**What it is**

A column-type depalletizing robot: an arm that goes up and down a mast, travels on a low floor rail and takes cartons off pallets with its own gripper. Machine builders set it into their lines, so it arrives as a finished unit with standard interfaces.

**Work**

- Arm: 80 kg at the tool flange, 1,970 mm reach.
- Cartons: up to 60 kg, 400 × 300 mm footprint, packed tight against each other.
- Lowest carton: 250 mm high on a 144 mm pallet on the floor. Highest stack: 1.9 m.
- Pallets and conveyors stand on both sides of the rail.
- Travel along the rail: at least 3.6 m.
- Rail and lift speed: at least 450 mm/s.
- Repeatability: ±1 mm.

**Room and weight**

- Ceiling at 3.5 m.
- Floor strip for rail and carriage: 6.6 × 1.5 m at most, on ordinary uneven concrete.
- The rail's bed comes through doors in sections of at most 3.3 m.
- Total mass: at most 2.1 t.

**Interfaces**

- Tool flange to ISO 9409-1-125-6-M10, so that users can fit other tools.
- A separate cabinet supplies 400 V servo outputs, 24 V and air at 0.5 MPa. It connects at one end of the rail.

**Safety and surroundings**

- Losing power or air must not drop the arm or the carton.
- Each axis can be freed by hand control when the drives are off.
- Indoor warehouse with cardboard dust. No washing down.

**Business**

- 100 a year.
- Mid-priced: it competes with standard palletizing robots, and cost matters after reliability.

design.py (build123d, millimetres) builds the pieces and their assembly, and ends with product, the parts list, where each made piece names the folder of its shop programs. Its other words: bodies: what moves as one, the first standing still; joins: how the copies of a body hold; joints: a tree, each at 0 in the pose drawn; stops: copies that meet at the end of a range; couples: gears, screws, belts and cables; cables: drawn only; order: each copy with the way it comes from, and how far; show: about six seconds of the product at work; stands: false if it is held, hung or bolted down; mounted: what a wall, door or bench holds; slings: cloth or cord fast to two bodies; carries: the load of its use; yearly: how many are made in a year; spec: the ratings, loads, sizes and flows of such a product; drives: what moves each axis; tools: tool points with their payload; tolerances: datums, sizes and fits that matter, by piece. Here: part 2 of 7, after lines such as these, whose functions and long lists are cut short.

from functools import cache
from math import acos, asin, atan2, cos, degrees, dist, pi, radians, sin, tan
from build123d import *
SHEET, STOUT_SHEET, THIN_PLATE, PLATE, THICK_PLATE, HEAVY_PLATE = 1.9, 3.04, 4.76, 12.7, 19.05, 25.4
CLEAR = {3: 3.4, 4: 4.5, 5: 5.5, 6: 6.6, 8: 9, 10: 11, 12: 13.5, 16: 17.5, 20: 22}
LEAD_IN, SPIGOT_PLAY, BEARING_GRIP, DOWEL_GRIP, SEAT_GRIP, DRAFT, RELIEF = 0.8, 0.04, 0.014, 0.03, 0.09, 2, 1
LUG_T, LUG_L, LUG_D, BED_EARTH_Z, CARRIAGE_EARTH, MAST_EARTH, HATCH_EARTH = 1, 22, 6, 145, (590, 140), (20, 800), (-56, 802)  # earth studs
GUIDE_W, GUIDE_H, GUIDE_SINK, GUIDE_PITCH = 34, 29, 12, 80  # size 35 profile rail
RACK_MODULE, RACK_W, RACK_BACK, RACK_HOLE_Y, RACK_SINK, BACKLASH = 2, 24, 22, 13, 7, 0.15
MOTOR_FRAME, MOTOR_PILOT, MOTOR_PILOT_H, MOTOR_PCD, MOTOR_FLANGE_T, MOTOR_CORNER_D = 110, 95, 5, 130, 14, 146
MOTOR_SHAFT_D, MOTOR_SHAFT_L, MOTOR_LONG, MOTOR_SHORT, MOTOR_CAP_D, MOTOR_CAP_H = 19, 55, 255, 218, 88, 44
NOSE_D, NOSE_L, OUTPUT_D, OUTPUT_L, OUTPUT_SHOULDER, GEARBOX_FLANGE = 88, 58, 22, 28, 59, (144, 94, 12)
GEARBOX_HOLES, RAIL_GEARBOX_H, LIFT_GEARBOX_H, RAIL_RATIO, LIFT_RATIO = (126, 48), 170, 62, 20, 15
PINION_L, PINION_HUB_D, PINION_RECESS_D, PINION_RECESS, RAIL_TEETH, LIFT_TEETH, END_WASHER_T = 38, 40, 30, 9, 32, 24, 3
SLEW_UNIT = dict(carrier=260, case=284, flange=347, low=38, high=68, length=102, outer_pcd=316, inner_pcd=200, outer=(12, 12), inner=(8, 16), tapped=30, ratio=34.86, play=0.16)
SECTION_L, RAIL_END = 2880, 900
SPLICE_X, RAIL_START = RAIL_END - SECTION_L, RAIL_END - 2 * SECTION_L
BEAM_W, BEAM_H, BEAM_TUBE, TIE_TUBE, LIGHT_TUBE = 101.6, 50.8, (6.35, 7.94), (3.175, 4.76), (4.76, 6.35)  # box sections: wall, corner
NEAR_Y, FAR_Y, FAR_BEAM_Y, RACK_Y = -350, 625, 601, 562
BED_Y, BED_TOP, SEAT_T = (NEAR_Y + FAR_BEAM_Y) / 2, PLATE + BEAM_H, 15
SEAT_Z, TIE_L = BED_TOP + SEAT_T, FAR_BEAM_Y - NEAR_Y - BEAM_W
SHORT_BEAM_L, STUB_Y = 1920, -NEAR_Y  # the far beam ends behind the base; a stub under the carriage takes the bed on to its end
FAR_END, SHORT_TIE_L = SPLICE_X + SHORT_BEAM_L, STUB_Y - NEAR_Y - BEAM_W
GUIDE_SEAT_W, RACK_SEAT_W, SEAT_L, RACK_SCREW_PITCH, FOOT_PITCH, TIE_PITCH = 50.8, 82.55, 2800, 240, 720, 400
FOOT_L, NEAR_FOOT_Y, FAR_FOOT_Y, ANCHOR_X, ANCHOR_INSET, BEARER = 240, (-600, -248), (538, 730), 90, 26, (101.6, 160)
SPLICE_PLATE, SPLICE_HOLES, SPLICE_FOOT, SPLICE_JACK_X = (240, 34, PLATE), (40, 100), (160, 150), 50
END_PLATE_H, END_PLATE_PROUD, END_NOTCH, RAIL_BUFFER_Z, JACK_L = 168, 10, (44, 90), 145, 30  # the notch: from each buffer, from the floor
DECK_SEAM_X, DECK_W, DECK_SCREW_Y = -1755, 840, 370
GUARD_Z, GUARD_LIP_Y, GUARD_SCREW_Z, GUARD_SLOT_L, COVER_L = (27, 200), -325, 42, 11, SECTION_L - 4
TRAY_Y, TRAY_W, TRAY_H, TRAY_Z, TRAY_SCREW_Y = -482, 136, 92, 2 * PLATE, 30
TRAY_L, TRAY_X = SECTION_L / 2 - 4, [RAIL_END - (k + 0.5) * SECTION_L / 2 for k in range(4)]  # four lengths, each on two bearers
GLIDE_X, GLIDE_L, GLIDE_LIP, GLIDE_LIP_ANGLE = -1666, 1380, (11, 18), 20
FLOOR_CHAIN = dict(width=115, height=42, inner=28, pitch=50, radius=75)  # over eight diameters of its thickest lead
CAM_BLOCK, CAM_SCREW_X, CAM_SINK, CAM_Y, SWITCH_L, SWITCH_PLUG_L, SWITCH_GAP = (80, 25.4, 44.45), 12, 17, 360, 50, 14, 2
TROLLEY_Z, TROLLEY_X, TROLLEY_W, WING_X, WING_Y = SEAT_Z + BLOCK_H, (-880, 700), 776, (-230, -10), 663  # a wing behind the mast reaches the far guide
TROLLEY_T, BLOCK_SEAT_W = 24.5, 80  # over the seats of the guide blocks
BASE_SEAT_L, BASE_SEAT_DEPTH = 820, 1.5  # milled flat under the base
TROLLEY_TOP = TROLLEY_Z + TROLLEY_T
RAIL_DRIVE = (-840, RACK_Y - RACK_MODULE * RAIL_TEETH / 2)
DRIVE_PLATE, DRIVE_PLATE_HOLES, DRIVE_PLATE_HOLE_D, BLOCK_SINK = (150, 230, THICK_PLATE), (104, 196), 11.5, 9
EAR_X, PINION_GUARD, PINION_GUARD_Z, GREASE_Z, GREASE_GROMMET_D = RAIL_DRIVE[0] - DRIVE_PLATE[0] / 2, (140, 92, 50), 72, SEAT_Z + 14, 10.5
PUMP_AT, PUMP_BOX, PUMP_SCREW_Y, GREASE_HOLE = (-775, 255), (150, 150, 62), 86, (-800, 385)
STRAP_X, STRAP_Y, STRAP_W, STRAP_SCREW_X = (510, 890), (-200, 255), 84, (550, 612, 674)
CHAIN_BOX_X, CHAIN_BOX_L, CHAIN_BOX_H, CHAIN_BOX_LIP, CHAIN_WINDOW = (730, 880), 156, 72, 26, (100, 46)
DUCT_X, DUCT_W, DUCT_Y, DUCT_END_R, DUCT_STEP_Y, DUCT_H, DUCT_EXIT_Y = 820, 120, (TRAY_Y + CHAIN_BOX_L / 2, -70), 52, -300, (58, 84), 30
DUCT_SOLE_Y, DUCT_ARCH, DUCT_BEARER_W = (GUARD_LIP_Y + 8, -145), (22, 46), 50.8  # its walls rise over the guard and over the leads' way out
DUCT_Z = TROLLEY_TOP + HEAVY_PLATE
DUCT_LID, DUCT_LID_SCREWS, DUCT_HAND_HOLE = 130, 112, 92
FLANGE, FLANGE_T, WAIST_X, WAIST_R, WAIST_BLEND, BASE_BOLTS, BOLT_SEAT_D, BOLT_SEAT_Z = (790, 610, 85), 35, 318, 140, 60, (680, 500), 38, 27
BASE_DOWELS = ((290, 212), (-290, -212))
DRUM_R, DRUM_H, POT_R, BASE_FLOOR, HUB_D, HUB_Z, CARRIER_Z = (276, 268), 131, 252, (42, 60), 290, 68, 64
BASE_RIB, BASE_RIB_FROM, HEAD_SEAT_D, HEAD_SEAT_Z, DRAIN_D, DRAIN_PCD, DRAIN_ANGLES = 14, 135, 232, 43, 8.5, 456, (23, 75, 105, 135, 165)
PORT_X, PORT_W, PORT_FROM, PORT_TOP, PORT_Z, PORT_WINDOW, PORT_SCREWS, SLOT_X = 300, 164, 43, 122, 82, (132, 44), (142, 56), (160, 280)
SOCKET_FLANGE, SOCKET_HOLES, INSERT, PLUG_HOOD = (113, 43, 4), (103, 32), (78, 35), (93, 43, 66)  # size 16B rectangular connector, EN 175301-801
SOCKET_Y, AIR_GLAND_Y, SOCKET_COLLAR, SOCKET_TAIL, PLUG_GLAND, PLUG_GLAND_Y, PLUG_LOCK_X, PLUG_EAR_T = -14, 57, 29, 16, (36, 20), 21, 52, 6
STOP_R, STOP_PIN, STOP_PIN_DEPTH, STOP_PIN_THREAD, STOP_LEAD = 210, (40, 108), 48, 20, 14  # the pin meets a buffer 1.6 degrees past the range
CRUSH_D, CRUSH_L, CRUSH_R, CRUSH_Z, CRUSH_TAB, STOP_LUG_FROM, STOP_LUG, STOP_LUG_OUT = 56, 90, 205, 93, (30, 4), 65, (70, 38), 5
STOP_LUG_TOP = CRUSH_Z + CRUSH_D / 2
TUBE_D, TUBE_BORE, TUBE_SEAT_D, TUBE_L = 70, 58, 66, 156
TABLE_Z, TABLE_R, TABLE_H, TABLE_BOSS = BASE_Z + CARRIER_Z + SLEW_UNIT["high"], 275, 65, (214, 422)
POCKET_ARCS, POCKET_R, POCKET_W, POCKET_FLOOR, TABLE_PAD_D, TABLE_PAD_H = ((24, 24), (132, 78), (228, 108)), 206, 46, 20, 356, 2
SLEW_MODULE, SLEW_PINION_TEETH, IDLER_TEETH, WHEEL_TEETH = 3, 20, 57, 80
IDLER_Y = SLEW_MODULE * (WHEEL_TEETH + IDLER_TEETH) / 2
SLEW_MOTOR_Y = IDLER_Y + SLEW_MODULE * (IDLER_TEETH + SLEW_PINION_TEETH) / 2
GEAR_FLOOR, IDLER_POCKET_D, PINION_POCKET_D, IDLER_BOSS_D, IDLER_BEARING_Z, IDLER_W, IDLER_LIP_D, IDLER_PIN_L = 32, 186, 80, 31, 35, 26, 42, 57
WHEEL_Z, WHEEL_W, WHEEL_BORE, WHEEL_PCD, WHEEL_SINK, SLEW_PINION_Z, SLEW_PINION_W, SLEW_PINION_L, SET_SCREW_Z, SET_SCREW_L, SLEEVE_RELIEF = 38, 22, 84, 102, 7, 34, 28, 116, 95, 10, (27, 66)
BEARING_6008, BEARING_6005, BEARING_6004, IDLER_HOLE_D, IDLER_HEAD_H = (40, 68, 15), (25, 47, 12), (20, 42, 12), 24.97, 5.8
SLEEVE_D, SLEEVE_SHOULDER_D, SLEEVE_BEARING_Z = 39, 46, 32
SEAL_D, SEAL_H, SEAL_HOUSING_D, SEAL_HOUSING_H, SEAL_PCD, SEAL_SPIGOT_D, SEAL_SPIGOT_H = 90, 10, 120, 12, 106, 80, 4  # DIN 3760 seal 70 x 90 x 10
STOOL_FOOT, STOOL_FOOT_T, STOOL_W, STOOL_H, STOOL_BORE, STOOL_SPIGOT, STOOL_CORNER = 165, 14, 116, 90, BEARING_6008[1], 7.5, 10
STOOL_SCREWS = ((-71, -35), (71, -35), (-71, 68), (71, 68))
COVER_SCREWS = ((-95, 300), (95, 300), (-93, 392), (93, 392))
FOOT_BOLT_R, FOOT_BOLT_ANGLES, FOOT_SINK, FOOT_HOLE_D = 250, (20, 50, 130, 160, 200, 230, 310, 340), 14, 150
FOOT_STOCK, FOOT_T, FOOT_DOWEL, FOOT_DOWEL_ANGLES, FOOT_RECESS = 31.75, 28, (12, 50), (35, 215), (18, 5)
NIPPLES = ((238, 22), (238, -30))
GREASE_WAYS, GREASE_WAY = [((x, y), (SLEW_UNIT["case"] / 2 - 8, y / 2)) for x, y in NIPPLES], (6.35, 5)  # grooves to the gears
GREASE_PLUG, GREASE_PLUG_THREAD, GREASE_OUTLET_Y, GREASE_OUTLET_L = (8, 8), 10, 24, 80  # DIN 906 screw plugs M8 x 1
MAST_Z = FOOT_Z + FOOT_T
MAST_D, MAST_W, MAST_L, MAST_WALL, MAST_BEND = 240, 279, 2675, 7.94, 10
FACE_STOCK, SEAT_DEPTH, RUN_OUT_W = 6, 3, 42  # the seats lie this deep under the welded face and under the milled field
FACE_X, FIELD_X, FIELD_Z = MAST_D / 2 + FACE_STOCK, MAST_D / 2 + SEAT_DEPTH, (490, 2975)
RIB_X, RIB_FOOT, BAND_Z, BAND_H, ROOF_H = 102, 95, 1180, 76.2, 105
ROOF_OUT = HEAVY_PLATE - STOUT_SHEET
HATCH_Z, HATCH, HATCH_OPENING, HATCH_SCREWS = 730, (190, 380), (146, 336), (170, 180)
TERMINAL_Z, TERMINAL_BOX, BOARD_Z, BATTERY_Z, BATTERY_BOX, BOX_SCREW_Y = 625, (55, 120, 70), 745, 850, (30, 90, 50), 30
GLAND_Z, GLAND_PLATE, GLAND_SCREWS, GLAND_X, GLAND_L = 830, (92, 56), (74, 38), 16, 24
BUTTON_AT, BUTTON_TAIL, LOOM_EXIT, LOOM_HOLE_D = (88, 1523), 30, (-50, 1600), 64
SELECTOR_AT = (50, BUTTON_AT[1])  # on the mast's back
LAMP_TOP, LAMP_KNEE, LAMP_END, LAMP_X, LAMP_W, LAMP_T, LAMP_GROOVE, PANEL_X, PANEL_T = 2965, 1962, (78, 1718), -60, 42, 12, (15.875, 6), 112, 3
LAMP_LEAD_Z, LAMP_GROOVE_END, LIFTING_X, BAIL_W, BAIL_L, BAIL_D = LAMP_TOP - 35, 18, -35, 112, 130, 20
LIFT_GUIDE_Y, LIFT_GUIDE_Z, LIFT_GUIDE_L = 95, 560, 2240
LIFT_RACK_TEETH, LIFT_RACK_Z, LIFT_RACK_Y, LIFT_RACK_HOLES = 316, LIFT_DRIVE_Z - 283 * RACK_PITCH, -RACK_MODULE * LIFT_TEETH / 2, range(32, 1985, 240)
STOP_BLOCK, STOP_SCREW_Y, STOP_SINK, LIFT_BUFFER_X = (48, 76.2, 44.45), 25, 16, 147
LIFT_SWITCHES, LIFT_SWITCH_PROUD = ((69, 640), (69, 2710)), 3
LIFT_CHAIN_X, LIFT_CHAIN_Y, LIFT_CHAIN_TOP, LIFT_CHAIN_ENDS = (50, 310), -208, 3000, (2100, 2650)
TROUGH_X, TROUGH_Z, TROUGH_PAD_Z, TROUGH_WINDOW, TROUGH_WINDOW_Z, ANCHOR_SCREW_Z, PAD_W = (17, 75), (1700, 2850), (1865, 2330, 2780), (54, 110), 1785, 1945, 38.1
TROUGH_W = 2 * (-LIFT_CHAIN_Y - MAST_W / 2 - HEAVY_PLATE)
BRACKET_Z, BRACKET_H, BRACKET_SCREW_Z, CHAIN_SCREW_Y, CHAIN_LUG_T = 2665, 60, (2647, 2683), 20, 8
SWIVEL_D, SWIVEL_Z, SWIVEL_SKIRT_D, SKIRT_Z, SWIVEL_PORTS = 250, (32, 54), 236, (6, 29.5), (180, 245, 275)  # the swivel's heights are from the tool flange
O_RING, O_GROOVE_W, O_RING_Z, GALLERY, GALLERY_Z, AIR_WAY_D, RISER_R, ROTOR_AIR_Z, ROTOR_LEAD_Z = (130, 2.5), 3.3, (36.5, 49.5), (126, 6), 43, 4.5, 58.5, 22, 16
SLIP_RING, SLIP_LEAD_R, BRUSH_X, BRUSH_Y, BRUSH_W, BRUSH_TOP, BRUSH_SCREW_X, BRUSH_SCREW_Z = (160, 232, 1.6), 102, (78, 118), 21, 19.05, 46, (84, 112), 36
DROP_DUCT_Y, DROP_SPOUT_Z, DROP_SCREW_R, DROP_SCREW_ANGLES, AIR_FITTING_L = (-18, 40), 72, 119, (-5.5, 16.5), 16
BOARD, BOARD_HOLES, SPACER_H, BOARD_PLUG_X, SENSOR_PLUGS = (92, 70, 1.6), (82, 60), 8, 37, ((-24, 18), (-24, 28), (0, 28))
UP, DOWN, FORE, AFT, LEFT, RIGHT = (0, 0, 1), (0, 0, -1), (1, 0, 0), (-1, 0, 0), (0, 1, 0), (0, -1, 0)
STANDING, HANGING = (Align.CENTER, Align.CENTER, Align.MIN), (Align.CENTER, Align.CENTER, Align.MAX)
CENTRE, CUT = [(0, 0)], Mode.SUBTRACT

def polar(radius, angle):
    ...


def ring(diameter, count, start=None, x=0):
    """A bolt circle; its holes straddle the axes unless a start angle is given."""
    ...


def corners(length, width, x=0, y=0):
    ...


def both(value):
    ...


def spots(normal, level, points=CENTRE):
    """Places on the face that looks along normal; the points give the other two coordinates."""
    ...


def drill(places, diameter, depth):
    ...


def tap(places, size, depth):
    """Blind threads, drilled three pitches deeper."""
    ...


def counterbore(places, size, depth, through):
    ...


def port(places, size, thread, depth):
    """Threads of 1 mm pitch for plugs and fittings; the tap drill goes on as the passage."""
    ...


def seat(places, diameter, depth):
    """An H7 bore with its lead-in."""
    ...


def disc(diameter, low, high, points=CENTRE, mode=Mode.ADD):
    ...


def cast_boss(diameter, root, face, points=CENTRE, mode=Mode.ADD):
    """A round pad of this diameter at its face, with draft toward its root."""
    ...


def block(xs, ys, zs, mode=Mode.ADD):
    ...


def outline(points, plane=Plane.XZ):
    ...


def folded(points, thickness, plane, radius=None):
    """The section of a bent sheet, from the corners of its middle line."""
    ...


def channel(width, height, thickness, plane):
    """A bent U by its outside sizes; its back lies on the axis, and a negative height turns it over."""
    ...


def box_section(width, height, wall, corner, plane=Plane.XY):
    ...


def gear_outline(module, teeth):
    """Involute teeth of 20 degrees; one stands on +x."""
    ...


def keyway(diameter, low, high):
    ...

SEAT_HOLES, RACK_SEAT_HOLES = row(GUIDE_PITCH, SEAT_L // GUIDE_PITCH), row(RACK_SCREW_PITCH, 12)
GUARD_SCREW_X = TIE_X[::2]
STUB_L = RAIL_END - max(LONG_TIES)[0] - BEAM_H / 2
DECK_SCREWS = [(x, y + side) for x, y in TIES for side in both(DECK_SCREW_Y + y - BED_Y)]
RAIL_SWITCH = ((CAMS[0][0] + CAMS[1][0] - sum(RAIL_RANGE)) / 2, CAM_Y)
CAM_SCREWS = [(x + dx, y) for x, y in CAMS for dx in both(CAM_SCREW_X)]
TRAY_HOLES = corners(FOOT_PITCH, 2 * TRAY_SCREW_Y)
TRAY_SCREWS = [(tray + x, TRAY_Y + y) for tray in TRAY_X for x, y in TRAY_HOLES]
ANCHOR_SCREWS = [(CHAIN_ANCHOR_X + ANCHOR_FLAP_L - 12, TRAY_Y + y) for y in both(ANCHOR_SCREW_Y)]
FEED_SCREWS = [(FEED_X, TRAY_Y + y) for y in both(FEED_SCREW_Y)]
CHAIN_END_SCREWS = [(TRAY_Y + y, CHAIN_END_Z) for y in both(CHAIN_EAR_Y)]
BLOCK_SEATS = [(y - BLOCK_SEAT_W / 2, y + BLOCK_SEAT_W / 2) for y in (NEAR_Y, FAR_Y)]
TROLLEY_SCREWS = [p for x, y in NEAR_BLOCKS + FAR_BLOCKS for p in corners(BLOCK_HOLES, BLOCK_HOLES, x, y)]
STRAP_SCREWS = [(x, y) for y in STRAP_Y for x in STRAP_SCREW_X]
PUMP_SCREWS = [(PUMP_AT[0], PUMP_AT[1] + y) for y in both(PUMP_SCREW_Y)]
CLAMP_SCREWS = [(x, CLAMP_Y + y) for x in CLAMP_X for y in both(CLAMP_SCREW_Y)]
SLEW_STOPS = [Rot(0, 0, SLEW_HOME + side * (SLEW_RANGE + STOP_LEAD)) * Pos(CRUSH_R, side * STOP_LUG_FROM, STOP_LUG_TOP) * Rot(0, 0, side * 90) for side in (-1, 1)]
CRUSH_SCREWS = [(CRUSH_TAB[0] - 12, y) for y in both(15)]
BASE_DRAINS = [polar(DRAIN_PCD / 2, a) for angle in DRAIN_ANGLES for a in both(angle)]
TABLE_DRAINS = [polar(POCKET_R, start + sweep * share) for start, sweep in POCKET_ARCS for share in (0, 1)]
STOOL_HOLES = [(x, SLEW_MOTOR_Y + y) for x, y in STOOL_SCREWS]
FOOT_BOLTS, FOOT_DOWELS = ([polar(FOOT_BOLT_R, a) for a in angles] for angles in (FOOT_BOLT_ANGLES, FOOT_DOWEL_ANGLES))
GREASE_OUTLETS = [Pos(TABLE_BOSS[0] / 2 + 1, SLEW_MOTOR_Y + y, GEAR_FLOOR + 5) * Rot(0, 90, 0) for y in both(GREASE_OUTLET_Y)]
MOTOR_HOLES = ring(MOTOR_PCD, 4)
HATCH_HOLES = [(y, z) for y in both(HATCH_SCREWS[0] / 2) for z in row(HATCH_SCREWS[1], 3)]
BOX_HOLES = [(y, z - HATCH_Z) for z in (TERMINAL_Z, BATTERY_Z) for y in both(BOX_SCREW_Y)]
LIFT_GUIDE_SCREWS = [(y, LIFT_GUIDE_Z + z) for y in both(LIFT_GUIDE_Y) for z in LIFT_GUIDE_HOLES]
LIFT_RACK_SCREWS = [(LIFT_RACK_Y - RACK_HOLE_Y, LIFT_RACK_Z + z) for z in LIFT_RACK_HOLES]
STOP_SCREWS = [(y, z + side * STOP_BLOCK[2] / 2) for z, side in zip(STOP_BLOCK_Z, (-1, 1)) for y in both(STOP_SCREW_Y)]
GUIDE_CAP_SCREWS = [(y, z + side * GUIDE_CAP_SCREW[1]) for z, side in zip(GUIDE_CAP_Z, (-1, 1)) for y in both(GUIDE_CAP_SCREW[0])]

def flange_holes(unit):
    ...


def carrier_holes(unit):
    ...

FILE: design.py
ROTOR_GROOVES = [(*GALLERY, GALLERY_Z), *[(O_RING[0], O_GROOVE_W, z) for z in O_RING_Z]]
ROTOR_LEAD, STATOR_PORT = spots(FORE, SWIVEL_SKIRT_D / 2, [(0, ROTOR_LEAD_Z)])[0], spots(FORE, SWIVEL_D / 2, [(0, GALLERY_Z)])[0]
BRUSH_SCREWS, DROP_SCREWS = [(x, BRUSH_Y) for x in BRUSH_SCREW_X], [polar(DROP_SCREW_R, a) for a in DROP_SCREW_ANGLES]


# ================================================================ floor rail
def make_bed_beam():
    with BuildPart() as beam:
        extrude(box_section(BEAM_W, BEAM_H, *BEAM_TUBE, Plane.YZ), SECTION_L / 2, both=True)
        drill(spots(LEFT, BEAM_W / 2, [(x, 0) for h in SPLICE_HOLES for x in both(SECTION_L / 2 - h)]), CLEAR[10], BEAM_TUBE[0])
        drill(spots(RIGHT, -BEAM_W / 2, [(x, GUARD_SCREW_Z - PLATE - BEAM_H / 2) for x in GUARD_SCREW_X]), 6, BEAM_TUBE[0])
    return beam.part


def make_short_beam():
    with BuildPart() as beam:
        extrude(box_section(BEAM_W, BEAM_H, *BEAM_TUBE, Plane.YZ), SHORT_BEAM_L)
        drill(spots(RIGHT, -BEAM_W / 2, [(x, 0) for x in SPLICE_HOLES]), CLEAR[10], BEAM_TUBE[0])
    return beam.part


def make_beam_cap():
    with BuildPart() as cap:
        with BuildSketch():
            RectangleRounded(BEAM_W - BEAM_TUBE[0], BEAM_H - BEAM_TUBE[0], 5)
        extrude(amount=THIN_PLATE)
    return cap.part


def make_stub_beam():
    with BuildPart() as beam:
        extrude(box_section(BEAM_W, BEAM_H, *BEAM_TUBE, Plane.YZ), -STUB_L)
    return beam.part


def make_short_tie():
    with BuildPart() as tie:
        extrude(box_section(BEAM_H, BEAM_H, *TIE_TUBE, Plane.XZ), SHORT_TIE_L / 2, both=True)
        drill(spots(UP, BEAM_H / 2, [(0, y) for y in both(DECK_SCREW_Y - BED_Y)]), 4, TIE_TUBE[0])
    return tie.part


def make_cross_tie():  # any of them can take a limit cam
    with BuildPart() as tie:
        extrude(box_section(BEAM_H, BEAM_H, *TIE_TUBE, Plane.XZ), TIE_L / 2, both=True)
        drill(spots(UP, BEAM_H / 2, [(0, y) for y in both(DECK_SCREW_Y)]), 4, TIE_TUBE[0])
        drill(spots(UP, BEAM_H / 2, [(x, CAM_Y - BED_Y) for x in both(CAM_SCREW_X)]), 4, TIE_TUBE[0])
    return tie.part


def make_guide_seat():
    """The near guide lies against the shoulder."""
    with BuildPart() as strip:
        Box(SEAT_L, GUIDE_SEAT_W, THICK_PLATE, align=STANDING)
        block(both(SEAT_L / 2), (-GUIDE_SEAT_W / 2, GUIDE_W / 2), (SEAT_T, THICK_PLATE), CUT)
        drill(spots(UP, SEAT_T, [(x, 0) for x in SEAT_HOLES]), 8, SEAT_T)
    return strip.part


def rack_seat(length):
    """One rib is the shoulder of both the rack and the far guide."""
    rack_y, guide_y, span = RACK_Y - FAR_BEAM_Y, FAR_Y - FAR_BEAM_Y, (-SEAT_L / 2, length - SEAT_L / 2)
    with BuildPart() as strip:
        block(span, both(RACK_SEAT_W / 2), (0, SEAT_T))
        block(span, (rack_y + RACK_BACK, guide_y - GUIDE_W / 2), (SEAT_T, THICK_PLATE))
        drill(spots(UP, SEAT_T, [(x, guide_y) for x in SEAT_HOLES if x < span[1]]), 8, SEAT_T)
        drill(spots(UP, SEAT_T, [(x, rack_y + RACK_HOLE_Y) for x in RACK_SEAT_HOLES if x < span[1]]), 6, SEAT_T)
    return strip.part


def make_rack_seat():
    return rack_seat(SEAT_L)


def make_short_seat():
    return rack_seat(SHORT_BEAM_L)


def foot_plate(length, width, jacks, anchors=both(ANCHOR_X)):
    """Its outer edge lies on y = 0. The bed is levelled on the jack screws, and the feet are then grouted."""
    with BuildPart() as foot:
        with BuildSketch():
            RectangleRounded(length, width, 12, align=(Align.CENTER, Align.MIN))
        extrude(amount=PLATE)
        for x in anchors:
            drill(spots(UP, PLATE, [(x, ANCHOR_INSET)]), CLEAR[16], PLATE)
        drill(spots(UP, PLATE, jacks), 12, PLATE)
    return foot.part


def make_near_foot():  # a jack screw on each side of the beam
    width = NEAR_FOOT_Y[1] - NEAR_FOOT_Y[0]
    return foot_plate(FOOT_L, width, [(0, ANCHOR_INSET), (0, width - ANCHOR_INSET)])


def make_far_foot():
    return foot_plate(FOOT_L, FAR_FOOT_Y[1] - FAR_FOOT_Y[0], [(0, ANCHOR_INSET)])


def make_splice_foot():  # both beam ends rest on it
    return foot_plate(*SPLICE_FOOT, [(x, ANCHOR_INSET) for x in both(SPLICE_JACK_X)], anchors=())


def make_tray_bearer():
    with BuildPart() as bearer:
        Box(*BEARER, PLATE, align=STANDING)
        drill(spots(UP, PLATE, [(0, y) for y in both(TRAY_SCREW_Y)]), 6, PLATE)
    return bearer.part


def end_plate(beam_spacing):
    """Each buffer stands over a beam; the duct's straps pass through the notch at their end of the rail."""
    width = beam_spacing + BEAM_W + 2 * END_PLATE_PROUD
    with BuildPart() as plate:
        with BuildSketch() as plan:
            Rectangle(width, END_PLATE_H, align=(Align.CENTER, Align.MIN))
            with Locations((0, END_NOTCH[1])):
                Rectangle(beam_spacing - 2 * END_NOTCH[0], END_PLATE_H, align=(Align.CENTER, Align.MIN), mode=CUT)
            fillet(plan.vertices(), 10)
            with Locations(*[(x, PLATE + BEAM_H / 2) for x in both(beam_spacing / 2)]):
                Circle(10, mode=CUT)  # vents the beams
        extrude(amount=-THICK_PLATE)
        drill(spots(UP, 0, [(x, RAIL_BUFFER_Z) for x in both(beam_spacing / 2)]), 10, THICK_PLATE)
        tap(spots(FORE, width / 2, [(BED_EARTH_Z, -THICK_PLATE / 2)]), 6, 12)
    return plate.part


def make_end_plate():
    return end_plate(FAR_BEAM_Y - NEAR_Y)


def make_short_end_plate():
    return end_plate(STUB_Y - NEAR_Y)


def make_splice_plate():  # lies inside the beams
    with BuildPart() as plate:
        with BuildSketch():
            RectangleRounded(*SPLICE_PLATE[:2], 5)
        extrude(amount=SPLICE_PLATE[2])
        drill(spots(UP, SPLICE_PLATE[2], [(x, 0) for h in SPLICE_HOLES for x in both(h)]), 10, SPLICE_PLATE[2])
    return plate.part


def deck_sheet(start, end):
    with BuildPart() as deck:
        with BuildSketch() as plan:
            with Locations(((end - start) / 2, 0)):
                Rectangle(end - start - 4, DECK_W)
            with Locations((RAIL_END - STUB_L - start, DECK_W / 2 + STUB_Y - FAR_BEAM_Y)):
                Rectangle(STUB_L, DECK_W, align=Align.MIN, mode=CUT)
            fillet(plan.vertices(), 4)
        extrude(amount=STOUT_SHEET)
        drill(spots(UP, STOUT_SHEET, [(x - start, y - BED_Y) for x, y in DECK_SCREWS + CAM_SCREWS if start < x < end]), CLEAR[5], STOUT_SHEET)
    return deck.part


def make_short_deck():
    return deck_sheet(DECK_SEAM_X, RAIL_END)


def make_long_deck():
    return deck_sheet(RAIL_START, DECK_SEAM_X)


def make_guide_guard():
    """Stands on the beam's outer side and reaches over the near guide."""
    wall, roof = -STOUT_SHEET / 2, GUARD_Z[1] - STOUT_SHEET / 2
    with BuildPart() as guard:
        extrude(folded([(wall, GUARD_Z[0]), (wall, roof), (GUARD_LIP_Y - NEAR_Y + BEAM_W / 2, roof)], STOUT_SHEET, Plane.YZ), COVER_L / 2, both=True)
        with BuildSketch(Plane.XZ):
            with Locations(*[(x, GUARD_SCREW_Z) for x in GUARD_SCREW_X]):
                SlotOverall(GUARD_SLOT_L, CLEAR[6])
        extrude(amount=STOUT_SHEET, mode=CUT)
    return guard.part


def make_chain_tray():
    with BuildPart() as tray:
        extrude(channel(TRAY_W, TRAY_H, SHEET, Plane.YZ), TRAY_L / 2, both=True)
        drill(spots(UP, SHEET, TRAY_HOLES), CLEAR[6], SHEET)
        drill(spots(UP, SHEET, [(x - TRAY_X[2], y - TRAY_Y) for x, y in ANCHOR_SCREWS]), CLEAR[4], SHEET)
        drill(spots(UP, SHEET, [(x - TRAY_X[0], y - TRAY_Y) for x, y in FEED_SCREWS]), CLEAR[4], SHEET)
    return tray.part


def make_glide_shelf():  # carries the chain's upper run level with the lower one, and leads it on over a lip at each end
    width, half = TRAY_W - 4 * SHEET - 0.4, SHEET / 2
    knee = GLIDE_L / 2 + GLIDE_LIP[0]
    tip = Vector(knee, -half) + polar(GLIDE_LIP[1], -GLIDE_LIP_ANGLE)
    with BuildPart() as shelf:
        extrude(channel(width, -FLOOR_CHAIN["height"], SHEET, Plane.YZ), GLIDE_L / 2, both=True)
        extrude(folded([(-tip.X, tip.Y), (-knee, -half), (knee, -half), tip], SHEET, Plane.XZ), width / 2 - 2 * SHEET - RELIEF, both=True)
        screws_below = [(x - GLIDE_X, y - TRAY_Y) for x, y in TRAY_SCREWS]
        drill(spots(UP, 0, [(x, y) for x, y in screws_below if abs(x) < GLIDE_L / 2]), 18, SHEET)
    return shelf.part


def make_limit_cam():
    with BuildPart() as cam:
        Box(*CAM_BLOCK, align=STANDING)
        counterbore(spots(UP, CAM_BLOCK[2], [(x, 0) for x in both(CAM_SCREW_X)]), 4, CAM_SINK, CAM_BLOCK[2])
    return cam.part


# ================================================================ rail carriage
def carriage_blank():
    (x0, x1), (y0, y1) = TROLLEY_X, both(TROLLEY_W / 2)
    near_ear, far_ear = NEAR_Y + BEAM_W / 2, RAIL_DRIVE[1] - DRIVE_PLATE[1] / 2 - 10  # they meet the buffers
    with BuildPart() as plate:
        with BuildSketch(Plane.XY.offset(TROLLEY_T)) as plan:
            Polygon((EAR_X, y0), (x1, y0), (x1, y1), (WING_X[1], y1), (WING_X[0], WING_Y), (EAR_X, WING_Y),
                    (EAR_X, far_ear), (x0, far_ear), (x0, near_ear), (EAR_X, near_ear), align=None)
            fillet(plan.vertices(), 15)
            with Locations(RAIL_DRIVE):
                Circle(NOSE_D / 2 + 4, mode=CUT)
        extrude(amount=-HEAVY_PLATE)
    return plate.part


def make_rail_carriage():
    top = TROLLEY_T
    with BuildPart() as plate:
        add(carriage_blank())
        for span in BLOCK_SEATS:
            block((EAR_X, TROLLEY_X[1]), span, (-HEAVY_PLATE, 0), CUT)
        block(both(BASE_SEAT_L / 2), both(WING_Y), (top - BASE_SEAT_DEPTH, top), CUT)
        counterbore(spots(UP, top, TROLLEY_SCREWS), 8, BLOCK_SINK, HEAVY_PLATE)
        for points, diameter in ((corners(*BASE_BOLTS), 20), (BASE_DOWELS, 16), (corners(*DRIVE_PLATE_HOLES, *RAIL_DRIVE) + STRAP_SCREWS, 10), ([RAIL_SWITCH], 12), ([GREASE_HOLE], 9)):
            drill(spots(UP, top, points), diameter, HEAVY_PLATE)
        tap(spots(UP, top, PUMP_SCREWS + CLAMP_SCREWS + [CARRIAGE_EARTH]), 6, 16)
    return plate.part


def make_pinion_guard():  # reaches over the rack and aims the grease hose
    width, depth, back = PINION_GUARD
    with BuildPart() as guard:
        extrude(channel(width, depth, STOUT_SHEET, Plane.XY.offset(PINION_GUARD_Z)), TROLLEY_TOP - HEAVY_PLATE - PINION_GUARD_Z, dir=UP)
        block(both(width), (back + RACK_Y - RAIL_DRIVE[1] - 6, depth), (0, SEAT_Z + RACK_W + 4), CUT)
        drill(spots(RIGHT, 0, [(0, GREASE_Z)]), GREASE_GROMMET_D, STOUT_SHEET)
    return guard.part


def make_drive_plate():
    """Its wide holes let the pinion's backlash be set."""
    top = DRIVE_PLATE[2]
    with BuildPart() as plate:
        with BuildSketch():
            RectangleRounded(*DRIVE_PLATE[:2], 15)
        extrude(amount=top)
        seat(spots(UP, top), NOSE_D, top)
        drill(spots(UP, top, corners(*DRIVE_PLATE_HOLES)), DRIVE_PLATE_HOLE_D, top)
        drill(spots(UP, top, corners(*GEARBOX_HOLES[::-1])), 8, top)
    return plate.part


def rack_pinion(teeth):
    with BuildPart() as pinion:
        extrude(gear_outline(RACK_MODULE, teeth), RACK_W)
        disc(PINION_HUB_D, RACK_W, PINION_L)
        seat(spots(UP, PINION_L), OUTPUT_D, PINION_L)
        disc(PINION_RECESS_D, 0, PINION_RECESS, mode=CUT)
        keyway(OUTPUT_D, 0, PINION_L)
    return pinion.part


def make_rail_pinion():
    return rack_pinion(RAIL_TEETH)


def make_lift_pinion():
    return rack_pinion(LIFT_TEETH)


def make_duct_strap():
    with BuildPart() as strap:
        with BuildSketch() as plan:
            Rectangle(STRAP_X[1] - STRAP_X[0], STRAP_W, align=(Align.MIN, Align.CENTER))
            fillet(plan.vertices().group_by(Axis.X)[0], STRAP_W / 2 - 4)
        extrude(amount=HEAVY_PLATE)
        drill(spots(UP, HEAVY_PLATE, [(x - STRAP_X[0], 0) for x in STRAP_SCREW_X]), CLEAR[10], HEAVY_PLATE)
    return strap.part


def make_duct_bearer():
    """Ties the straps' outer ends, so that both take the chain's pull."""
    with BuildPart() as bearer:
        Box(DUCT_BEARER_W, STRAP_Y[1] - STRAP_Y[0] - STRAP_W, HEAVY_PLATE, align=(Align.MAX, Align.CENTER, Align.MIN))
    return bearer.part


def make_chain_box():
    """A hood that takes the chain's moving end; the leads leave under the lip at its far end."""
    width, length, height = CHAIN_BOX_X[1] - CHAIN_BOX_X[0], CHAIN_BOX_L, CHAIN_BOX_H
    walls = -height, -2 * STOUT_SHEET - RELIEF
    with BuildPart() as box:
        extrude(channel(width, -height, STOUT_SHEET, Plane.XZ), length / 2 - 2 * STOUT_SHEET - RELIEF, both=True)
        extrude(channel(length, -height, STOUT_SHEET, Plane.YZ), width / 2 - 2 * STOUT_SHEET - RELIEF, both=True)
        for side in (-1, 1):  # the walls reach past their bends and close the corners
            block(both(width / 2 - STOUT_SHEET - RELIEF / 2), (side * (length / 2 - STOUT_SHEET), side * length / 2), walls)
        block(both(width), (length / 2 - 2 * STOUT_SHEET, length), (-height, -CHAIN_BOX_LIP), CUT)
        for side in (-1, 1):
            block((side * (width / 2 - STOUT_SHEET), side * width / 2), both(length / 2 - STOUT_SHEET / 2), walls)
        with Locations((-width / 2, 0, -height)):
            Box(10, *CHAIN_WINDOW, align=STANDING, mode=CUT)
        drill(spots(AFT, -width / 2, [(y - TRAY_Y, z - DUCT_Z - height) for y, z in CHAIN_END_SCREWS]), CLEAR[5], STOUT_SHEET)
        with BuildSketch():
            RectangleRounded(DUCT_HAND_HOLE, DUCT_HAND_HOLE, 10)
        extrude(amount=-STOUT_SHEET, mode=CUT)
        drill(spots(UP, 0, corners(DUCT_LID_SCREWS, DUCT_LID_SCREWS)), 4, STOUT_SHEET)
    return box.part


DUCT_PROFILE = [(DUCT_Y[0], DUCT_H[0]), (DUCT_STEP_Y, DUCT_H[0]), (DUCT_STEP_Y + DUCT_H[1] - DUCT_H[0], DUCT_H[1]), (DUCT_Y[1], DUCT_H[1])]  # the roof's middle line


def make_cable_duct():
    """The wall of the stepped duct that takes the leads over the guard; they leave under its round end."""
    side, end = (DUCT_W - STOUT_SHEET) / 2, DUCT_Y[1] - STOUT_SHEET / 2
    with BuildPart() as duct:
        extrude(folded([(-side, DUCT_Y[0]), (-side, end), (side, end), (side, DUCT_Y[0])], STOUT_SHEET, Plane.XY, DUCT_END_R), DUCT_H[1], dir=UP)
        extrude(outline([*DUCT_PROFILE[:3], (DUCT_Y[0], DUCT_H[1])], Plane.YZ), DUCT_W, both=True, mode=CUT)
        extrude(folded(DUCT_PROFILE, STOUT_SHEET, Plane.YZ), DUCT_W, both=True, mode=CUT)
        for start, stop, height in zip(DUCT_Y, DUCT_SOLE_Y, DUCT_ARCH):
            block(both(DUCT_W), (start, stop), (0, height), CUT)
    return duct.part


def make_duct_roof():
    with BuildPart() as roof:
        extrude(folded(DUCT_PROFILE, STOUT_SHEET, Plane.YZ), DUCT_W / 2, both=True)
        fillet(roof.edges().filter_by(Axis.Z).group_by(Axis.Y)[-1], DUCT_END_R + STOUT_SHEET)
    return roof.part


def make_duct_lid():
    """Over the strain relief of the chain's moving end."""
    with BuildPart() as lid:
        with BuildSketch():
            RectangleRounded(DUCT_LID, DUCT_LID, 6)
        extrude(amount=STOUT_SHEET)
        drill(spots(UP, STOUT_SHEET, corners(DUCT_LID_SCREWS, DUCT_LID_SCREWS)), CLEAR[4], STOUT_SHEET)
    return lid.part

# ================================================================ base and slew drive
@cache
def base_body():
    """The base as the sand shapes it from outside."""
    with BuildPart() as body:
        with BuildSketch() as plan:
            RectangleRounded(*FLANGE)
            with Locations(*[(x, 0) for x in both(WAIST_X + WAIST_R)]):
                Circle(WAIST_R, mode=CUT)
            fillet([v for v in plan.vertices() if 1 < abs(v.Y) < WAIST_R], WAIST_BLEND)
        extrude(amount=FLANGE_T, taper=DRAFT)
        fillet(body.edges().group_by(Axis.Z)[-1], 6)
        with BuildSketch(Plane.XZ) as drum:
            Polygon((0, 0), (DRUM_R[0] + 16, 0), (DRUM_R[0] + 16, FLANGE_T - 1), (DRUM_R[0], FLANGE_T + 4), (DRUM_R[1], DRUM_H), (POT_R, DRUM_H),
                    (POT_R - 3, BASE_FLOOR[1]), (HUB_D / 2 + 6, BASE_FLOOR[1]), (HUB_D / 2, HUB_Z), (0, HUB_Z), align=None)
            fillet([v for v in drum.vertices() if round(v.X) in (DRUM_R[0], POT_R - 3)], 10)
        revolve(axis=Axis.Z)
        for stop, outward in zip(SLEW_STOPS, (STOP_LUG_OUT, -STOP_LUG_OUT)):  # lugs on the wall back the slew's buffers
            with BuildSketch(Plane(stop * Pos(0, outward)).reverse()):
                RectangleRounded(*STOP_LUG[::-1], 3, align=(Align.MIN, Align.CENTER))
            extrude(amount=STOP_LUG_TOP - BASE_FLOOR[0], taper=-DRAFT)
        with BuildSketch():
            with Locations((POT_R - 12, 0)):
                RectangleRounded(PORT_X + 20 - POT_R, PORT_W + 10, 8, align=(Align.MIN, Align.CENTER))
        extrude(amount=PORT_TOP, taper=DRAFT)
    return body.part


@cache
def base_room():
    """The ribbed room under the floor, and the cable way from it to the plug face."""
    with BuildPart() as room:
        cast_boss(2 * POT_R - 4, -1, BASE_FLOOR[0])
        fillet(room.edges().group_by(Axis.Z)[-1], 8)
        with PolarLocations(BASE_RIB_FROM, 6, start_angle=30):
            Box(POT_R, BASE_RIB, 4 * BASE_FLOOR[0], align=(Align.MIN, Align.CENTER, Align.CENTER), mode=CUT)
        with BuildSketch(Plane.XY.offset(-1)):
            with Locations((SLOT_X[0], 0)):
                RectangleRounded(SLOT_X[1] - SLOT_X[0], PORT_WINDOW[0] + 8, 10, align=(Align.MIN, Align.CENTER))
        extrude(amount=PORT_Z + PORT_WINDOW[1] / 2 + 4)
        with BuildSketch(Plane.YZ.offset(SLOT_X[1] - 12)):
            with Locations((0, PORT_Z)):
                RectangleRounded(*PORT_WINDOW, 8)
        extrude(amount=PORT_X + 30 - SLOT_X[1])
    return room.part


def make_base():
    with BuildPart() as base:
        add(base_body())
        add(base_room(), mode=CUT)
        block((PORT_X, PORT_X + 20), both(PORT_W / 2 + 8), (PORT_FROM, DRUM_H), CUT)
        tap(spots(FORE, PORT_X, corners(*PORT_SCREWS, 0, PORT_Z)), 5, 11)
        seat(spots(UP, HUB_Z), SLEW_UNIT["carrier"], HUB_Z - CARRIER_Z)
        seat(spots(UP, CARRIER_Z), TUBE_SEAT_D, CARRIER_Z)
        disc(HEAD_SEAT_D, 0, HEAD_SEAT_Z, mode=CUT)
        drill(spots(UP, CARRIER_Z, carrier_holes(SLEW_UNIT)), CLEAR[16], CARRIER_Z)
        tap([stop * Pos(*p) for stop in SLEW_STOPS for p in CRUSH_SCREWS], 6, 14)
        drill(spots(UP, BASE_FLOOR[1], BASE_DRAINS), DRAIN_D, BASE_FLOOR[1] - BASE_FLOOR[0])
        disc(BOLT_SEAT_D, BOLT_SEAT_Z, FLANGE_T, corners(*BASE_BOLTS), CUT)
        drill(spots(UP, FLANGE_T, corners(*BASE_BOLTS)), CLEAR[20], FLANGE_T)
        drill(spots(UP, FLANGE_T, BASE_DOWELS), 16 - DOWEL_GRIP, FLANGE_T)
    return base.part


def make_plug_plate():
    with BuildPart() as plate:
        with BuildSketch():
            RectangleRounded(PORT_SCREWS[0] + 18, PORT_SCREWS[1] + 18, 6)
        extrude(amount=THIN_PLATE)
        drill(spots(UP, THIN_PLATE, corners(*PORT_SCREWS)), CLEAR[5], THIN_PLATE)
        with BuildSketch():
            with Locations((SOCKET_Y, 0)):
                RectangleRounded(INSERT[0] + 4, INSERT[1] + 1, 2)
        extrude(amount=THIN_PLATE, mode=CUT)
        drill(spots(UP, THIN_PLATE, corners(*SOCKET_HOLES, SOCKET_Y)), 4, THIN_PLATE)
        drill(spots(UP, THIN_PLATE, [(AIR_GLAND_Y, 0)]), 16, THIN_PLATE)  # M16 x 1.5
    return plate.part


TUBE_OUTSIDE = [(TUBE_SEAT_D / 2 - 0.5, HEAD_SEAT_Z - CARRIER_Z), ((TUBE_SEAT_D + SEAT_GRIP) / 2, HEAD_SEAT_Z - CARRIER_Z + 1.5), ((TUBE_SEAT_D + SEAT_GRIP) / 2, 0),
                (TUBE_D / 2, 0), (TUBE_D / 2, TUBE_L - 3), (TUBE_D / 2 - 1, TUBE_L)]


def make_cable_tube():  # keeps the cables off the turning gears
    with BuildPart() as tube:
        revolve(outline([(TUBE_BORE / 2, TUBE_OUTSIDE[0][1]), *TUBE_OUTSIDE, (TUBE_BORE / 2, TUBE_L)]), Axis.Z)
    return tube.part


def table_plan(grow=0):
    with BuildSketch() as plan:
        Circle(TABLE_R + grow)
        Rectangle(TABLE_BOSS[0] + 2 * grow, TABLE_BOSS[1] + grow, align=(Align.CENTER, Align.MIN))
        fillet(plan.vertices().group_by(Axis.Y)[-2], 50 - grow)
        fillet(plan.vertices().group_by(Axis.Y)[-1], 28 + grow)
    return plan.sketch


@cache
def table_body(stock=0):
    """The turntable as cast, with its lightening pockets."""
    with BuildPart() as body:
        extrude(Plane.XY.offset(TABLE_PAD_H) * table_plan((TABLE_H - TABLE_PAD_H) * tan(radians(DRAFT))), 2 * TABLE_H, taper=DRAFT)
        split(bisect_by=Plane.XY.offset(TABLE_H + stock), keep=Keep.BOTTOM)
        cast_boss(TABLE_PAD_D, TABLE_PAD_H, -stock)
        for start, sweep in POCKET_ARCS:
            with BuildSketch(Plane.XY.offset(TABLE_H + 10).reverse()):
                with BuildLine(mode=Mode.PRIVATE):
                    middle = CenterArc((0, 0), POCKET_R, -start - sweep, sweep)
                SlotArc(middle, POCKET_W)
            extrude(amount=TABLE_H + 10 - POCKET_FLOOR, taper=DRAFT, mode=CUT)
        fillet(body.edges().filter_by_position(Axis.Z, POCKET_FLOOR - 1, POCKET_FLOOR + 1), 6)
    return body.part


def make_turntable():
    with BuildPart() as table:
        add(table_body())
        seat(spots(DOWN, 0), SLEW_UNIT["case"], TABLE_H)
        disc(IDLER_POCKET_D, GEAR_FLOOR, TABLE_H, [(0, IDLER_Y)], CUT)
        disc(PINION_POCKET_D, GEAR_FLOOR, TABLE_H, [(0, SLEW_MOTOR_Y)], CUT)
        disc(IDLER_BOSS_D, GEAR_FLOOR, IDLER_BEARING_Z, [(0, IDLER_Y)])
        drill(spots(UP, IDLER_BEARING_Z, [(0, IDLER_Y)]), IDLER_HOLE_D, IDLER_BEARING_Z)
        tap(spots(DOWN, 0, flange_holes(SLEW_UNIT)), 12, 19)
        seat(spots(DOWN, TABLE_PAD_H, [(STOP_R, 0)]), STOP_PIN[0], STOP_PIN_DEPTH - TABLE_PAD_H)
        counterbore(spots(UP, TABLE_H, [(STOP_R, 0)]), 8, BLOCK_SINK, TABLE_H)
        drill(spots(UP, TABLE_H, FOOT_DOWELS), FOOT_DOWEL[0] - DOWEL_GRIP, TABLE_H)
        port([outlet * Pos(0, 0, 1) for outlet in GREASE_OUTLETS], GREASE_PLUG[0], GREASE_PLUG_THREAD + 1, GREASE_OUTLET_L + 1)  # opened while grease is pumped in
        drill(spots(DOWN, 0, TABLE_DRAINS), DRAIN_D, POCKET_FLOOR)
        with BuildSketch(Plane.XY.offset(TABLE_H)):
            for start, end in GREASE_WAYS:
                SlotCenterPoint((Vector(start) + end) / 2, end, GREASE_WAY[0])
        extrude(amount=-GREASE_WAY[1], mode=CUT)
        tap(spots(UP, TABLE_H, FOOT_BOLTS), 16, 32)
        tap(spots(UP, TABLE_H, STOOL_HOLES), 8, 20)
        tap(spots(UP, TABLE_H, COVER_SCREWS), 6, 14)
    return table.part


def make_stop_pin():
    with BuildPart() as pin:
        disc(STOP_PIN[0] - SPIGOT_PLAY, -STOP_PIN[1], 0)
        chamfer(pin.edges().filter_by(GeomType.CIRCLE), LEAD_IN)
        tap(spots(UP, 0), 8, STOP_PIN_THREAD)
    return pin.part


def make_gear_cover():
    """The mast's dowels centre it. It is bedded in flange sealant, as are the reducers' faces and all that closes a grease room."""
    with BuildPart() as cover:
        extrude(table_plan(), THIN_PLATE)
        seat(spots(UP, THIN_PLATE), SEAL_SPIGOT_D, THIN_PLATE)
        for points, diameter in ((FOOT_DOWELS, FOOT_DOWEL[0]), ([(0, SLEW_MOTOR_Y)], PINION_POCKET_D + 1), (FOOT_BOLTS, CLEAR[16]),
                                 (STOOL_HOLES, CLEAR[8]), (COVER_SCREWS, CLEAR[6]), (ring(SEAL_PCD, 4), 4), (NIPPLES, GREASE_WAY[0])):
            drill(spots(UP, THIN_PLATE, points), diameter, THIN_PLATE)
    return cover.part


def make_seal_housing():
    with BuildPart() as housing:
        disc(SEAL_HOUSING_D, 0, SEAL_HOUSING_H)
        disc(SEAL_SPIGOT_D - SPIGOT_PLAY, -SEAL_SPIGOT_H, 0)
        disc(TUBE_D + 2, -SEAL_SPIGOT_H, SEAL_HOUSING_H, mode=CUT)
        seat(spots(UP, SEAL_HOUSING_H), SEAL_D, SEAL_H)
        drill(spots(UP, SEAL_HOUSING_H, ring(SEAL_PCD, 4)), CLEAR[4], SEAL_HOUSING_H)
    return housing.part


def make_slew_wheel():
    with BuildPart() as wheel:
        extrude(gear_outline(SLEW_MODULE, WHEEL_TEETH), WHEEL_W)
        seat(spots(DOWN, 0), WHEEL_BORE, WHEEL_W)
        counterbore(spots(UP, WHEEL_W, ring(WHEEL_PCD, 6)), 6, WHEEL_SINK, WHEEL_W)
    return wheel.part


def make_slew_idler():  # its lip rests on the upper bearing
    with BuildPart() as idler:
        extrude(gear_outline(SLEW_MODULE, IDLER_TEETH), IDLER_W)
        seat(spots(DOWN, 0), BEARING_6005[1] - BEARING_GRIP, 2 * BEARING_6005[2])
        disc(IDLER_LIP_D, 0, IDLER_W, mode=CUT)
    return idler.part


IDLER_PIN_OUTSIDE = [(BEARING_6005[0] / 2 - 0.5, 0), ((BEARING_6005[0] + BEARING_GRIP) / 2, 1.5), ((BEARING_6005[0] + BEARING_GRIP) / 2, IDLER_PIN_L),
                     (IDLER_BOSS_D / 2, IDLER_PIN_L), (IDLER_BOSS_D / 2, IDLER_PIN_L + IDLER_HEAD_H)]


def make_idler_pin():  # pressed in, and kept there by the gear cover
    with BuildPart() as pin:
        revolve(outline([(0, 0), *IDLER_PIN_OUTSIDE, (0, IDLER_PIN_OUTSIDE[-1][1])]), Axis.Z)
    return pin.part


def make_slew_pinion():  # a sleeve on the motor shaft, with a bearing of its own just above the teeth
    with BuildPart() as pinion:
        extrude(gear_outline(SLEW_MODULE, SLEW_PINION_TEETH), SLEW_PINION_W)
        disc(SLEEVE_SHOULDER_D, SLEW_PINION_W, SLEEVE_BEARING_Z)
        disc(BEARING_6008[0] + BEARING_GRIP, SLEEVE_BEARING_Z, SLEEVE_BEARING_Z + BEARING_6008[2] + 1)
        disc(SLEEVE_D, SLEW_PINION_W, SLEW_PINION_L)
        seat(spots(UP, SLEW_PINION_L), MOTOR_SHAFT_D, SLEW_PINION_L)
        disc(SLEEVE_RELIEF[0], 0, SLEEVE_RELIEF[1], mode=CUT)
        keyway(MOTOR_SHAFT_D, 0, SLEW_PINION_L)
        drill(spots(AFT, -SLEEVE_D / 2, [(0, SET_SCREW_Z)]), 8, SLEEVE_D / 2)
    return pinion.part


def make_motor_stool():
    with BuildPart() as stool:
        with BuildSketch():
            RectangleRounded(STOOL_FOOT, STOOL_FOOT, STOOL_CORNER)
        extrude(amount=STOOL_FOOT_T)
        with BuildSketch():
            RectangleRounded(STOOL_W, STOOL_W, STOOL_CORNER)
        extrude(amount=STOOL_H)
        disc(PINION_POCKET_D - SPIGOT_PLAY, -STOOL_SPIGOT, 0)
        chamfer(stool.edges().group_by(Axis.Z)[0], LEAD_IN)
        seat(spots(UP, STOOL_H), MOTOR_PILOT, MOTOR_PILOT_H + 1)
        seat(spots(UP, STOOL_H - MOTOR_PILOT_H - 1), STOOL_BORE, STOOL_H + STOOL_SPIGOT)  # the pinion's bearing floats in it
        tap(spots(UP, STOOL_H, MOTOR_HOLES), 8, 20)
        drill(spots(UP, STOOL_FOOT_T, STOOL_SCREWS), CLEAR[8], STOOL_FOOT_T)
    return stool.part


# ================================================================ mast (z from the floor)
def make_mast_foot():
    """Its underside is faced square to the guide seats after welding."""
    with BuildPart() as foot:
        with BuildSketch():
            Circle(TABLE_R)
            Circle(FOOT_HOLE_D / 2, mode=CUT)
            with Locations((0, SLEW_MOTOR_Y)):
                RectangleRounded(STOOL_FOOT + 6, STOOL_FOOT + 6, STOOL_CORNER + 3, mode=CUT)
        extrude(amount=FOOT_T)
        counterbore(spots(UP, FOOT_T, FOOT_BOLTS), 16, FOOT_SINK, FOOT_T)
        drill(spots(UP, FOOT_T, FOOT_DOWELS), FOOT_DOWEL[0], FOOT_T)
        drill(spots(DOWN, 0, FOOT_DOWELS), *FOOT_RECESS)  # for the heads of two clamping screws
        drill(spots(UP, FOOT_T, NIPPLES), 10, FOOT_T)
    return foot.part


def make_mast_shell():
    back, side, front = (MAST_WALL - MAST_D) / 2, (MAST_W - MAST_WALL) / 2, FACE_X - THICK_PLATE
    with BuildPart() as shell:
        extrude(folded([(front, -side), (back, -side), (back, side), (front, side)], MAST_WALL, Plane.XY.offset(MAST_Z), MAST_BEND), MAST_L, dir=UP)
        with BuildSketch(Plane.YZ.offset(-MAST_D / 2)):
            with Locations((0, HATCH_Z)):
                RectangleRounded(*HATCH_OPENING, 15)
        extrude(amount=MAST_WALL, mode=CUT)
        with BuildSketch(Plane.XZ.offset(-MAST_W / 2)):
            with Locations((0, GLAND_Z)):
                SlotCenterToCenter(2 * GLAND_X, 22)
        extrude(amount=MAST_WALL, mode=CUT)
        drill(spots(AFT, -MAST_D / 2, [(y, HATCH_Z + z) for y, z in HATCH_HOLES]), 5, MAST_WALL)
        drill(spots(LEFT, MAST_W / 2, corners(*GLAND_SCREWS, 0, GLAND_Z)), 5, MAST_WALL)
        drill(spots(LEFT, MAST_W / 2, [BUTTON_AT]) + spots(AFT, -MAST_D / 2, [SELECTOR_AT]), 12, MAST_WALL)  # M12 x 1
        drill(spots(LEFT, MAST_W / 2, [(LAMP_X, LAMP_LEAD_Z)]), 9, MAST_WALL)
        drill(spots(RIGHT, -MAST_W / 2, [LOOM_EXIT]), LOOM_HOLE_D, MAST_WALL)
    return shell.part


FACE_SEATS = [(y - GUIDE_W / 2 - 0.1, y + GUIDE_W / 2 + 0.1) for y in both(LIFT_GUIDE_Y)] + [(LIFT_RACK_Y - RACK_BACK, STOP_BLOCK[1] / 2 + 2)]
RUN_OUTS = [(FIELD_Z[0] - RUN_OUT_W, FIELD_Z[0]), (FIELD_Z[1], FIELD_Z[1] + RUN_OUT_W)]


def make_mast_face():
    """Closes the shell. Its field and the seats in it are milled after welding, between two grooves in which the cutter runs out clear of the foot."""
    with BuildPart() as face:
        block((FACE_X - THICK_PLATE, FACE_X), both(MAST_W / 2), (MAST_Z, MAST_Z + MAST_L))
        block((FIELD_X, FACE_X), both(MAST_W / 2), FIELD_Z, CUT)
        for span in RUN_OUTS:
            block((MAST_D / 2, FACE_X), both(MAST_W / 2), span, CUT)
        for span in FACE_SEATS:
            block((MAST_D / 2, FACE_X), span, FIELD_Z, CUT)
        for points, size in ((LIFT_GUIDE_SCREWS, 8), (LIFT_RACK_SCREWS + [MAST_EARTH], 6), (STOP_SCREWS, 10), (LIFT_SWITCHES, 12)):
            drill(spots(FORE, FACE_X, points), size, THICK_PLATE)
        tap(spots(FORE, FACE_X, GUIDE_CAP_SCREWS), 4, 12)
    return face.part


def make_mast_top():
    with BuildPart() as top:
        with BuildSketch() as plan:
            with Locations((FACE_STOCK / 2, 0)):
                Rectangle(MAST_D + FACE_STOCK, MAST_W)
            fillet(plan.vertices().group_by(Axis.X)[0], MAST_BEND + MAST_WALL)
        extrude(amount=THICK_PLATE)
        drill(spots(UP, THICK_PLATE, [(LIFTING_X, 0)]), 20, THICK_PLATE)
    return top.part


def make_mast_rib():
    height = BAND_Z - MAST_Z
    with BuildPart() as rib:
        extrude(outline([(10, 0), (RIB_FOOT, 0), (RIB_FOOT, 25), (HEAVY_PLATE, height), (0, height), (0, 10)], Plane.XY), HEAVY_PLATE / 2, both=True)
    return rib.part


def make_mast_band():
    with BuildPart() as band:
        Box(2 * RIB_X, HEAVY_PLATE, BAND_H, align=STANDING)
    return band.part


def make_band_cheek():
    with BuildPart() as cheek:
        extrude(outline([(0, 0), (ROOF_OUT, 0), (ROOF_OUT / 10, 0.9 * ROOF_H), (0, 0.9 * ROOF_H)], Plane.XY), STOUT_SHEET / 2, both=True)
    return cheek.part


def make_band_roof():
    """Slopes from the band up to the mast, so that no dust lies there."""
    with BuildPart() as roof:
        Box(2 * RIB_X, dist((ROOF_OUT, 0), (0, ROOF_H)), STOUT_SHEET, align=(Align.CENTER, Align.MIN, Align.MIN))
    return roof.part


def make_trough_pad():
    with BuildPart() as pad:
        Box(PAD_W, PAD_W, HEAVY_PLATE, align=STANDING)
        tap(spots(UP, HEAVY_PLATE), 6, 14)
    return pad.part


def make_chain_trough():
    with BuildPart() as trough:
        extrude(channel(TROUGH_W, TROUGH_X[1] - TROUGH_X[0], SHEET, Plane((0, 0, TROUGH_Z[0]), RIGHT, UP)), TROUGH_Z[1] - TROUGH_Z[0], dir=UP)
        holes = [(LIFT_CHAIN_X[0] - TROUGH_X[0], z) for z in TROUGH_PAD_Z]
        drill(spots(LEFT, TROUGH_W / 2, holes), CLEAR[6], SHEET)
        drill(spots(RIGHT, -TROUGH_W / 2, holes), 18, SHEET)  # lets the driver in
        drill(spots(AFT, 0, [(y, ANCHOR_SCREW_Z) for y in both(CHAIN_SCREW_Y)]), CLEAR[5], SHEET)
        with BuildSketch(Plane.YZ):
            with Locations((0, TROUGH_WINDOW_Z)):
                RectangleRounded(*TROUGH_WINDOW, 12)
        extrude(amount=SHEET, mode=CUT)
    return trough.part


def make_mast_hatch():  # carries the terminals, the board and the battery
    with BuildPart() as hatch:
        with BuildSketch():
            RectangleRounded(*HATCH, 10)
        extrude(amount=SHEET)
        drill(spots(UP, SHEET, HATCH_HOLES), CLEAR[5], SHEET)
        drill(spots(UP, SHEET, BOX_HOLES), CLEAR[4], SHEET)
        drill(spots(UP, SHEET, corners(*BOARD_HOLES, 0, BOARD_Z - HATCH_Z)), CLEAR[3], SHEET)
        drill(spots(UP, SHEET, [(-HATCH_EARTH[0], HATCH_EARTH[1] - HATCH_Z)]), CLEAR[6], SHEET)
    return hatch.part


def make_output_board():
    with BuildPart() as board:
        with BuildSketch():
            Rectangle(*BOARD[:2])
        extrude(amount=BOARD[2])
        drill(spots(UP, BOARD[2], corners(*BOARD_HOLES)), 3.2, BOARD[2])
    return board.part


def make_gland_plate():
    with BuildPart() as plate:
        with BuildSketch():
            RectangleRounded(*GLAND_PLATE, 6)
        extrude(amount=THIN_PLATE)
        drill(spots(UP, THIN_PLATE, corners(*GLAND_SCREWS)), CLEAR[5], THIN_PLATE)
        drill(spots(UP, THIN_PLATE, [(x, 0) for x in both(GLAND_X)]), 16, THIN_PLATE)  # M16 x 1.5
    return plate.part
